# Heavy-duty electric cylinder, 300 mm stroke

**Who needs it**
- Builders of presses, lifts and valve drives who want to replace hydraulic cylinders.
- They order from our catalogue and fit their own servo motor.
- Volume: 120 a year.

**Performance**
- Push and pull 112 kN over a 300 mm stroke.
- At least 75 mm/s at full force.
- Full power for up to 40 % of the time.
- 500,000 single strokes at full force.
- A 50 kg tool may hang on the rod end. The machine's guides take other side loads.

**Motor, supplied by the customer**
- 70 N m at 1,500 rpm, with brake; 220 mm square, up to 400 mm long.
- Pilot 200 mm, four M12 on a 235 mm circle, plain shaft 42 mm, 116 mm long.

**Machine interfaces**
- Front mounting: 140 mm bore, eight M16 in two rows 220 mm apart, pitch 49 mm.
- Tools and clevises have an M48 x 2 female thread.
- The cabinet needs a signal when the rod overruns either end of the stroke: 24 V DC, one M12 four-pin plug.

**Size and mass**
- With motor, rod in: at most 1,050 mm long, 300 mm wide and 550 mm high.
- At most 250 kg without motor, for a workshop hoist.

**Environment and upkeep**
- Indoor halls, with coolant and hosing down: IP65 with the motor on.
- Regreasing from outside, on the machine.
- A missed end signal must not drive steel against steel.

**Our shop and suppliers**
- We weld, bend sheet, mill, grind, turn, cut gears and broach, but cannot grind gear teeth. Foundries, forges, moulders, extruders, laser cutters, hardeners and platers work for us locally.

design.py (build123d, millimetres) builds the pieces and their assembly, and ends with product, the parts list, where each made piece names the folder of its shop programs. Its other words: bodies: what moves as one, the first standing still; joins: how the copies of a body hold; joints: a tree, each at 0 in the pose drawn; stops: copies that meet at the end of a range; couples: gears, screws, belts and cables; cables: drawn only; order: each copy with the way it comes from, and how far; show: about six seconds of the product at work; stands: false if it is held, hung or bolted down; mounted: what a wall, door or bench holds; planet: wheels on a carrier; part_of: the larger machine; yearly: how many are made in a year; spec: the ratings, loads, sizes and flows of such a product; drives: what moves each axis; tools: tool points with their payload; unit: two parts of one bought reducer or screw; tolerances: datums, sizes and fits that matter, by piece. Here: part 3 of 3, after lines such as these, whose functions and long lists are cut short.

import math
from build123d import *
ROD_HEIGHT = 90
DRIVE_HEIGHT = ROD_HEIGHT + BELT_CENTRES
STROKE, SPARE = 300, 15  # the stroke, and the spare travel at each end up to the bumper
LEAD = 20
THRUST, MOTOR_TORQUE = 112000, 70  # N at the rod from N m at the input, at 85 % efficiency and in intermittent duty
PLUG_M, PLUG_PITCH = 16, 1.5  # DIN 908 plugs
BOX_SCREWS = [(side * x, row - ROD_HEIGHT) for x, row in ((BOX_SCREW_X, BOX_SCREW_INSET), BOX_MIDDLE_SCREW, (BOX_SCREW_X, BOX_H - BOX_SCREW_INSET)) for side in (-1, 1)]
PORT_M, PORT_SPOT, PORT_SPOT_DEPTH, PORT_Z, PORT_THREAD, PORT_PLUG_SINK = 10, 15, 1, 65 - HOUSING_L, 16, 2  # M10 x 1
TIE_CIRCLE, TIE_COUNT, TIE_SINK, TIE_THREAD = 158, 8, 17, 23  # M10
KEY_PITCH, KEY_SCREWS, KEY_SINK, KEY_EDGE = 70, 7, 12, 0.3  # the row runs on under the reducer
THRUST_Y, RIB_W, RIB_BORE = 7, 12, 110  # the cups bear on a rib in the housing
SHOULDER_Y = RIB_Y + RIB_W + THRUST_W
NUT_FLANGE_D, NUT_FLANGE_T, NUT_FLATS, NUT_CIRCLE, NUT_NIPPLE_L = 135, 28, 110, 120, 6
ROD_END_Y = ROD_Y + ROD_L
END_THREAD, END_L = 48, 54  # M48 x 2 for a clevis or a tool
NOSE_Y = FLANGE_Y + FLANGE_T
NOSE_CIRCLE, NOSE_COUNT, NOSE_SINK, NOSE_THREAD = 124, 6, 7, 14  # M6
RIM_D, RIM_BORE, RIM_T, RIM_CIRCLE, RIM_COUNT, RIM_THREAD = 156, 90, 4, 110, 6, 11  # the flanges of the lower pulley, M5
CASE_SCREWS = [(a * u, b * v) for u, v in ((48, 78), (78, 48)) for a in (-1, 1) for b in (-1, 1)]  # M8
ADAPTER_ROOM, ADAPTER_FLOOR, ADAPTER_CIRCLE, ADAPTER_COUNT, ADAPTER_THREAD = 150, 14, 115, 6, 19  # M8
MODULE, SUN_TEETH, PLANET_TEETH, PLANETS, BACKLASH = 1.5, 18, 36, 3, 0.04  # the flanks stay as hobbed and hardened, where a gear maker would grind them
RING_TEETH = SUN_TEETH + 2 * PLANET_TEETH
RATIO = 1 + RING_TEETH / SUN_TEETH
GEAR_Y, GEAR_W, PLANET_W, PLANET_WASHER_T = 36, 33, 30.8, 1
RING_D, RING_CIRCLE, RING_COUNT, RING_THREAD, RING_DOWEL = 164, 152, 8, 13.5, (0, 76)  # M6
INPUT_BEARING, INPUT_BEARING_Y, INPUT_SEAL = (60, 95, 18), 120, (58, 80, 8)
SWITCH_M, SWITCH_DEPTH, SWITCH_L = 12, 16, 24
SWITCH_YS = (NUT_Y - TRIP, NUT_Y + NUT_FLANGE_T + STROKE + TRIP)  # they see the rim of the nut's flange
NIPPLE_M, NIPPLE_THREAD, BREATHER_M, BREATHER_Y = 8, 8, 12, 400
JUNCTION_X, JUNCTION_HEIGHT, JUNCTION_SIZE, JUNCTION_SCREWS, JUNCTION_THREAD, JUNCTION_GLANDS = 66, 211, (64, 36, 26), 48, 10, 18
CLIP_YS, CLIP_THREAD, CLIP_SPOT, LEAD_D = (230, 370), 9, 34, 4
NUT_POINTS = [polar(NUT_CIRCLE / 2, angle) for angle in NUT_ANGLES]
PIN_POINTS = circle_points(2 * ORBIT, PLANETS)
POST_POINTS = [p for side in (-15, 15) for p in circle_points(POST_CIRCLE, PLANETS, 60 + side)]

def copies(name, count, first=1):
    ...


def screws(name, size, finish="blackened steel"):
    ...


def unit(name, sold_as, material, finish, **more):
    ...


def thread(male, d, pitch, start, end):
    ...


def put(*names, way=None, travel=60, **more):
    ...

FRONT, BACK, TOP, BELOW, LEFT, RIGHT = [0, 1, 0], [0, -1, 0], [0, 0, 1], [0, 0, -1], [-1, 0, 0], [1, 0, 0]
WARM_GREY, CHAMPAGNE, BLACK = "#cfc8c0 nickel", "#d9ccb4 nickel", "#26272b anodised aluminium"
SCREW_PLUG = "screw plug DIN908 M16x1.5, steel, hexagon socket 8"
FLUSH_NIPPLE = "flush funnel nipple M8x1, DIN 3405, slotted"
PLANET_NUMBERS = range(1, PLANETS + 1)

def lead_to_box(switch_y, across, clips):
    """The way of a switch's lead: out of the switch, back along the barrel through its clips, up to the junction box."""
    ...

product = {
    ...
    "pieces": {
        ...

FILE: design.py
        **unit("Rod seal", "rod seal 90 x 100 x 6, polyurethane u-cup", "TPU", "blue rubber", grams=9),
        **unit("Wiper seal", "wiper seal 90 x 98 x 5, polyurethane", "TPU", "blue rubber", grams=8),
        **unit("Screw shaft seal", "rotary shaft seal 85 x 130 x 12, type A, nbr", "rubber", "black rubber", grams=140),
        **unit("Output shaft seal", "rotary shaft seal 65 x 90 x 10, type A, nbr", "rubber", "black rubber", grams=56),
        **unit("Input shaft seal", "rotary shaft seal 58 x 80 x 8, type A, nbr", "rubber", "black rubber", grams=39),
        **screws("Plate O-ring", "ORING 140x2", "black rubber"),
        **screws("Cover O-ring", "ORING 140x2", "black rubber"),
        **screws("Nose O-ring", "ORING 110x2", "black rubber"),
        **screws("Barrel O-ring", "ORING 140x2", "black rubber"),
        **screws("Rod end O-ring", "ORING 69x2", "black rubber"),
        **screws("Case O-ring", "ORING 164x2", "black rubber"),
        **screws("Reducer O-ring", "ORING 170x2", "black rubber"),
        **screws("Adapter O-ring", "ORING 140x2", "black rubber"),
        **screws("Motor O-ring", "ORING 205x2", "black rubber"),
        **unit("Grease nipple", "grease nipple M8x1, DIN 71412 A, straight", "zinc steel", "zinc steel", grams=4.4, threads=[thread(True, NIPPLE_M, 1, -5.5, 0)]),
        **unit("Nut nipple", FLUSH_NIPPLE, "zinc steel", "zinc steel", threads=[thread(True, NIPPLE_M, 1, -NUT_NIPPLE_L, 0)]),
        **unit("Piston nipple", FLUSH_NIPPLE, "zinc steel", "zinc steel", threads=[thread(True, NIPPLE_M, 1, -NUT_NIPPLE_L, 0)]),
        **unit("Breather", "breather filter M12x1, sintered, under a splash hood, 100 l/min, IP65", "stainless steel", "stainless steel", grams=14, threads=[thread(True, BREATHER_M, 1, -9, 0)]),
        **unit("Adapter plug", SCREW_PLUG, "mild steel S235", "blackened steel", grams=22.3, threads=[thread(True, PLUG_M, PLUG_PITCH, -1.5 * PLUG_PITCH, -12)]),
        **unit("Grease plug", SCREW_PLUG, "mild steel S235", "zinc steel", grams=22.3, threads=[thread(True, PLUG_M, PLUG_PITCH, -1.5 * PLUG_PITCH, -12)]),
        **unit("Port plug", "taper screw plug DIN906 M10x1, steel, hexagon socket 5", "mild steel S235", "blackened steel", grams=3.9,
               threads=[{**thread(True, PORT_M, 1, 0, -8), "taper": "1:16"}]),
        **unit("Plug sealing ring", "flat sealing ring DIN 7603 16 x 20 x 1.5, copper, for M16", "copper, annealed", "copper", grams=1.44),
        **unit("Key sealing ring", "flat sealing ring DIN 7603 8 x 12 x 1, copper, for M8", "copper, annealed", "copper", grams=0.54),
        **unit("Sealing cap", "sealing cap VK 19 x 6, NBR on a steel cup", "rubber", "black rubber", grams=3),
        **unit("Limit switch", "inductive proximity sensor M12x1 with sealing collar, flush mountable in steel, 24 V DC 10 mA, PNP normally closed, range 4 mm, IP67", "brass", "nickel", grams=30,
               threads=[thread(True, SWITCH_M, 1, -SWITCH_DEPTH, 0)]),
        **unit("Cable clip", "P-clip for a 4 mm cable, stainless", "stainless steel", "stainless steel"),
        **unit("Junction box", "sensor junction box, 2 ports, M12 A 4-pin connector, 24 V 4 A, IP67", "PA6", "black plastic", grams=70),
        # Steel cap screws are of class 12.9, countersunk ones 10.9; their sizes' names carry no class
        **screws("Housing screw", "ISO4762 M12x130"),
        **screws("Housing washer", "ISO7089 M12"),
        **screws("Reducer screw", "ISO4762 M12x40"),
        **screws("Reducer washer", "ISO7089 M12"),
        **unit("Reducer lock washer", "spring lock washer DIN 7980 M12", "spring steel", "blackened steel"),
        **screws("Motor screw", "ISO4762 M12x35"),
        **screws("Nut screw", "ISO4762 M8x45"),
        **screws("End screw", "ISO10642 M12x35"),
        **screws("Tie screw", "ISO4762 M10x180"),
        **screws("Flange screw", "ISO4762 M10x55"),
        **screws("Clamp screw", "ISO4762 M10x30"),
        **screws("Jack screw", "ISO4017 M10x45"),
        **screws("Jack lock nut", "ISO4035 M10"),
        **screws("Block screw", "ISO4762 M8x50"),
        **screws("Key screw", "ISO4762 M8x16", WARM_GREY),
        **screws("Case screw", "ISO4762 M8x45"),
        **screws("Adapter screw", "ISO4762 M8x30"),
        **screws("Rod set screw", "ISO4026 M8x10"),
        **screws("Retainer screw", "ISO4762 M6x25"),
        **screws("Ring screw", "ISO4762 M6x45"),
        **screws("Carrier screw", "ISO4762 M6x20"),
        **screws("Pulley flange screw", "ISO10642 M5x12"),
        **screws("Junction screw", "ISO4762 M4x20", "stainless steel"),
        **screws("Clip screw", "ISO4762 M4x8", "stainless steel"),
        **screws("Dowel", "ISO2338 6x20", "ground steel"),
    },
    "bodies": {
        "frame": ["Rear plate-1"],
        "rod": ["Rod-1", "Rod end-1", "Rod end O-ring-1", "Piston-1", "Ball nut-1", "Nut nipple-1", "Piston nipple-1", "Rod set screw-1", *copies("Nut screw", len(NUT_POINTS)), *copies("Guide band", 2)],
        "screw": ["Ball screw-1", "Bearing spacer-1", "Lock nut-1", "Tip bush-1", "Screw pulley-1", "Locking assembly-1", "End washer-1", "End screw-1",
                  *copies("Thrust bearing inner ring", 2), *copies("Pulley flange", 2), *copies("Pulley flange screw", 2 * RIM_COUNT)],
        "carrier": ["Carrier-1", "Carrier plate-1", "Drive pulley-1", "Locking assembly-2", *copies("Taper bearing inner ring", 2),
                    *copies("Carrier screw", len(POST_POINTS)), *copies("Carrier dowel", PLANETS), *copies("Planet pin", PLANETS), *copies("Planet thrust washer", 2 * PLANETS)],
        **{f"planet {k}": [f"Planet gear-{k}", f"Needle bearing-{k}"] for k in PLANET_NUMBERS},
        "sun": ["Sun shaft-1", "Input bearing inner ring-1", "Shaft circlip-1", "Clamp collar-1", "Clamp screw-1", "Collar circlip-1"],
    },
    # Every screw in a moving body, the rod's two threads and the screws of key and ring gear are set with medium threadlocker
    # The rod seal snaps into its groove, where the squeeze on its outer lip holds it
    "joins": [
        *[[a, b, "press"] for a, b in [
            ("Dowel-1", "Rear plate-1"), ("Dowel-2", "Rear plate-1"), ("Dowel-3", "Bearing housing-1"), ("Dowel-4", "Bearing housing-1"), ("Dowel-5", "Bearing cover-1"),
            ("Dowel-6", "Front flange-1"), ("Dowel-7", "Gear housing-1"), ("Nose bush-1", "Seal retainer-1"), ("Tip bush-1", "Ball screw-1"), ("Rod seal-1", "Seal retainer-1"),
            ("Screw shaft seal-1", "Bearing housing-1"), ("Output shaft seal-1", "Gear housing-1"), ("Input shaft seal-1", "Input housing-1"),
            ("Taper bearing inner ring-1", "Carrier-1"), ("Taper bearing inner ring-2", "Carrier plate-1"), ("Input bearing inner ring-1", "Sun shaft-1")]],
        *[[cone, "Ball screw-1", "press"] for cone in copies("Thrust bearing inner ring", 2)],
        *[[cap, "Rear plate-1", "press"] for cap in copies("Sealing cap", TIE_COUNT)],
        *[[f"Planet pin-{k}", "Carrier-1", "press"] for k in PLANET_NUMBERS],
        *[[dowel, half, "press"] for dowel in copies("Carrier dowel", PLANETS) for half in ("Carrier-1", "Carrier plate-1")],
        *[[f"Needle bearing-{k}", f"Planet gear-{k}", "press"] for k in PLANET_NUMBERS],
        ["Clamp collar-1", "Sun shaft-1", "clamp"],
        *[["Locking assembly-1", other, "clamp"] for other in ("Ball screw-1", "Screw pulley-1")],
        *[["Locking assembly-2", other, "clamp"] for other in ("Carrier-1", "Drive pulley-1")],
        ["Rear bumper-1", "Bearing cover-1", "glue"],
        ["Front bumper-1", "Front flange-1", "glue"],
        ["Motor O-ring-1", "Motor adapter-1", "glue"],  # in spots, until the motor holds it
    ],
    # The ball screw runs back under load: the brake of the customer's motor holds the rod, and no piece of the cylinder does.
    "joints": [
        {"name": "stroke", "type": "slide", "on": "frame", "moves": "rod", "at": [0, NOSE_Y, ROD_HEIGHT], "axis": FRONT, "range": [-SPARE, STROKE + SPARE]},
        {"name": "screw", "type": "hinge", "on": "frame", "moves": "screw", "at": [0, (THRUST_Y + SHOULDER_Y) / 2, ROD_HEIGHT], "axis": FRONT},
        {"name": "output", "type": "hinge", "on": "frame", "moves": "carrier", "at": [0, GEAR_Y, DRIVE_HEIGHT], "axis": FRONT},
        *[{"name": f"planet {k}", "type": "hinge", "on": "carrier", "moves": f"planet {k}", "at": [-x, GEAR_Y + GEAR_W / 2, DRIVE_HEIGHT + y], "axis": FRONT}
          for k, (x, y) in zip(PLANET_NUMBERS, PIN_POINTS)],
        {"name": "input", "type": "hinge", "on": "frame", "moves": "sun", "at": [0, INPUT_BEARING_Y, DRIVE_HEIGHT], "axis": FRONT},
    ],
    "stops": [
        {"joint": "stroke", "at": -SPARE, "between": ["Ball nut-1", "Rear bumper-1"]},
        {"joint": "stroke", "at": STROKE + SPARE, "between": ["Piston-1", "Front bumper-1"]},
    ],
    # Power runs from the input through planets, belt and screw to the rod; the couples count back from the stroke
    "couples": [
        {"follows": "screw", "drive": "stroke", "ratio": -360 / LEAD, "between": ["Ball screw-1", "Ball nut-1"], "unit": True},
        {"follows": "output", "drive": "screw", "between": ["Drive pulley-1", "Screw pulley-1"], "belt": "Timing belt-1"},
        *[{"follows": f"planet {k}", "drive": "output", "ratio": -RING_TEETH / PLANET_TEETH, "between": [f"Planet gear-{k}", "Ring gear-1"], "planet": True} for k in PLANET_NUMBERS],
        {"follows": "input", "drive": "output", "ratio": RATIO, "between": ["Sun shaft-1", "Planet gear-1"], "planet": True},
    ],
    # Supply: 24 V DC, 20 mA, from the customer's cabinet to the M12 plug on the junction box (pin 1 plus, pin 3 minus).
    # Each limit switch has a three-core lead to the box; its normally closed output goes to the servo drive's limit input (pins 4 and 2).
    # The cylinder is sold without a motor: the servo with its brake and encoder, their cables and the stop circuit are the customer's.
    "cables": [lead_to_box(SWITCH_YS[0], -JUNCTION_GLANDS / 2, []), lead_to_box(SWITCH_YS[1], JUNCTION_GLANDS / 2, CLIP_YS[::-1])],
    "order": [
        put("Ball screw-1", "Ball nut-1"),
        put("Nut nipple-1", way=RIGHT),
        put("Piston-1", way=FRONT, travel=480),
        put(*copies("Nut screw", len(NUT_POINTS)), way=BACK),
        put("Piston nipple-1", way=RIGHT),
        put(*copies("Guide band", 2), in_place="wound"),
        put("Tip bush-1", way=FRONT),
        put("End washer-1", way=FRONT),
        put("End screw-1", way=FRONT),
        put("Rod-1", way=FRONT, travel=360),
        put("Rod set screw-1", way=TOP),
        {"group": "barrel", "steps": [put("Barrel-1"), put("Guide key-1", way=FRONT, travel=490), put(*copies("Key sealing ring", KEY_SCREWS), way=TOP),
                                      put(*copies("Key screw", KEY_SCREWS), way=TOP)]},
        put("@barrel", way=FRONT, travel=620),
        {"group": "cover", "steps": [put("Bearing cover-1"), put("Rear bumper-1", "Dowel-5", "Barrel O-ring-1", way=FRONT, travel=70)]},
        put("@cover", way=BACK, travel=270),
        put("Thrust bearing inner ring-2", way=BACK, travel=200),  # bearings, gears, nut, key and nose bush are greased as they go in; the tip bush runs dry
        {"group": "bearing housing", "steps": [put("Bearing housing-1"), put("Thrust bearing outer ring-2", "Dowel-4", "Cover O-ring-1", way=FRONT),
                                               put("Thrust bearing outer ring-1", "Dowel-3", "Plate O-ring-1", way=BACK)]},
        put("@bearing housing", way=BACK, travel=200),
        put("Thrust bearing inner ring-1", way=BACK, travel=150),
        put("Screw shaft seal-1", way=BACK, travel=120),
        put("Bearing spacer-1", way=BACK, travel=120),
        put("Lock nut-1", way=BACK, travel=100),  # tightened until the bearings' drag shows their preload
        {"group": "plate", "steps": [
            put("Rear plate-1"),
            put("Dowel-1", "Dowel-2", way=BACK),
            {"group": "jack", "steps": [put("Jack block-1"), {"group": "jack screw", "steps": [put("Jack screw-1"), put("Jack lock nut-1", way=TOP)]}, put("@jack screw", way=BELOW)]},
            put("@jack", way=FRONT),
            put(*copies("Block screw", 2), way=FRONT),
            put("Reducer O-ring-1", "Junction box-1", way=FRONT),
            put(*copies("Junction screw", 2), way=FRONT)]},
        put("@plate", way=BACK, travel=120),
        put(*copies("Tie screw", TIE_COUNT), way=BACK, travel=220),
        put(*copies("Sealing cap", TIE_COUNT), way=BACK),
        {"group": "flange", "steps": [put("Front flange-1"), put("Front bumper-1", "Dowel-6", "Barrel O-ring-2", way=BACK)]},
        put("@flange", way=FRONT, travel=140),
        put(*copies("Flange screw", TIE_COUNT), way=FRONT, travel=80),
        {"group": "nose", "steps": [put("Seal retainer-1"), put("Rod seal-1", way=BACK, travel=70), put("Wiper seal-1", way=FRONT), put("Nose bush-1", "Nose O-ring-1", way=BACK)]},
        put("@nose", way=FRONT, travel=100),
        put(*copies("Retainer screw", NOSE_COUNT), way=FRONT),
        {"group": "rod end", "steps": [put("Rod end-1"), put("Rod end O-ring-1", way=BACK)]},
        put("@rod end", way=FRONT),
        {"group": "reducer", "steps": [
            put("Gear housing-1"),
            put("Taper bearing outer ring-1", "Dowel-7", way=FRONT, travel=100),
            put("Ring gear-1", way=FRONT, travel=90),
            put(*copies("Ring screw", RING_COUNT), way=FRONT, travel=90),
            {"group": "carrier", "steps": [
                put("Carrier-1"),
                put("Taper bearing inner ring-1", way=BACK, travel=140),
                put(*copies("Planet pin", PLANETS), way=FRONT),
                put(*copies("Planet thrust washer", PLANETS), way=FRONT),
                *[step for k in PLANET_NUMBERS for step in (
                    {"group": f"planet {k}", "steps": [put(f"Planet gear-{k}"), put(f"Needle bearing-{k}", way=FRONT)]}, put(f"@planet {k}", way=FRONT))],
                put(*copies("Planet thrust washer", PLANETS, PLANETS + 1), way=FRONT),
                put("Carrier plate-1", way=FRONT),
                put(*copies("Carrier dowel", PLANETS), way=FRONT),
                put(*copies("Carrier screw", len(POST_POINTS)), way=FRONT),
                put("Taper bearing inner ring-2", way=FRONT)]},
            put("@carrier", way=FRONT, travel=200),
            put("Output shaft seal-1", way=BACK, travel=110),
            {"group": "input", "steps": [
                put("Input housing-1"),
                {"group": "sun", "steps": [put("Sun shaft-1"), put("Input bearing outer ring-1", "Input bearing inner ring-1", way=FRONT, travel=90), put("Shaft circlip-1", way=FRONT, travel=70)]},
                put("@sun", way=BACK, travel=140),
                put("Bore circlip-1", way=BACK, travel=90),
                put("Bearing shim-1", way=BACK, travel=90),
                put("Taper bearing outer ring-2", "Case O-ring-1", way=BACK, travel=90),
                put("Input shaft seal-1", way=FRONT)]},
            put("@input", way=FRONT, travel=90),
            put(*copies("Case screw", len(CASE_SCREWS)), way=FRONT)]},
        put("@reducer", way=FRONT, travel=120),
        put(*copies("Reducer washer", 4), way=FRONT, travel=140),
        put(*copies("Reducer lock washer", 4), way=FRONT, travel=140),
        put(*copies("Reducer screw", 4), way=FRONT, travel=170),  # left snug until the belt is on and the jack screw has tensioned it
        {"group": "screw pulley", "steps": [put("Screw pulley-1"), put("Pulley flange-1", way=FRONT), put(*copies("Pulley flange screw", RIM_COUNT), way=FRONT)]},
        put("@screw pulley", way=BACK, travel=90),
        put("Drive pulley-1", way=BACK, travel=90),
        put(*copies("Locking assembly", 2), way=BACK),
        put("Timing belt-1", way=BACK, travel=90),
        put("Pulley flange-2", way=BACK),
        put(*copies("Pulley flange screw", RIM_COUNT, RIM_COUNT + 1), way=BACK),

        put("Housing gasket-1", way=BACK, travel=100),
        put("Belt housing-1", way=BACK, travel=100),
        put(*copies("Housing washer", len(BOX_SCREWS)), way=BACK),
        put(*copies("Housing screw", len(BOX_SCREWS)), way=BACK, travel=150),
        put("Port plug-1", way=TOP),
        put("Adapter O-ring-1", way=FRONT),
        put("Motor adapter-1", way=FRONT),
        put("Motor O-ring-1", way=FRONT),
        put(*copies("Adapter screw", ADAPTER_COUNT), way=FRONT, travel=100),
        {"group": "collar", "steps": [put("Clamp collar-1"), put("Clamp screw-1", way=LEFT)]},
        put("@collar", way=FRONT),
        put("Collar circlip-1", way=FRONT),
        put("Plug sealing ring-1", "Plug sealing ring-3", way=LEFT),
        put("Adapter plug-1", "Grease plug-2", way=LEFT),
        put(*copies("Grease nipple", 3), "Breather-1", "Plug sealing ring-2", way=RIGHT),
        put("Grease plug-1", way=RIGHT),
        put(*copies("Limit switch", 2), *copies("Cable clip", 2), way=LEFT),
        put(*copies("Clip screw", 2), way=LEFT),
        put(*copies("Motor screw", 4), way=FRONT),  # run in by hand for shipping; they and the clamp screw are tightened once the customer's motor is on
    ],
    "tolerances": {"together": [["Carrier", "Carrier plate"]]},  # their dowel holes are finished through both, screwed together over the planet pins, before the planets go in
    "show": [{"move": {"stroke": STROKE}, "seconds": 3.6}, {"move": {"stroke": 0}, "seconds": 3.6}],
    "stands": False,
    "mounted": ["Front flange-1"],
    "part_of": "press, lift or tilter, whose builder fits the servo motor",
    "drives": [],  # a bare axis, sold without its motor
    "tools": [{"on": "Rod end-1", "at": [0, ROD_END_Y + END_L, ROD_HEIGHT], "payload_kg": 50}],  # a tool that hangs on the rod; the work itself is the thrust under "loads"
    "spec": {
        "grams": 215000,
        "ip": 65,  # with the motor on: its flange closes the adapter
        "loads": [{"on": "Rod end-1", "newtons": THRUST, "way": BACK, "at": [0, ROD_END_Y + END_L, ROD_HEIGHT]}, {"joint": "input", "newton_metres": MOTOR_TORQUE}],
        "work": [{"drive": "input", "by": "motor", "out": "stroke", "travel": STROKE, "newtons": THRUST, "rated": MOTOR_TORQUE * 1000}],
        "mates": [["Rod end-1", "M48x2"], ["Motor adapter-1", "PCD 235"]],
    },
}
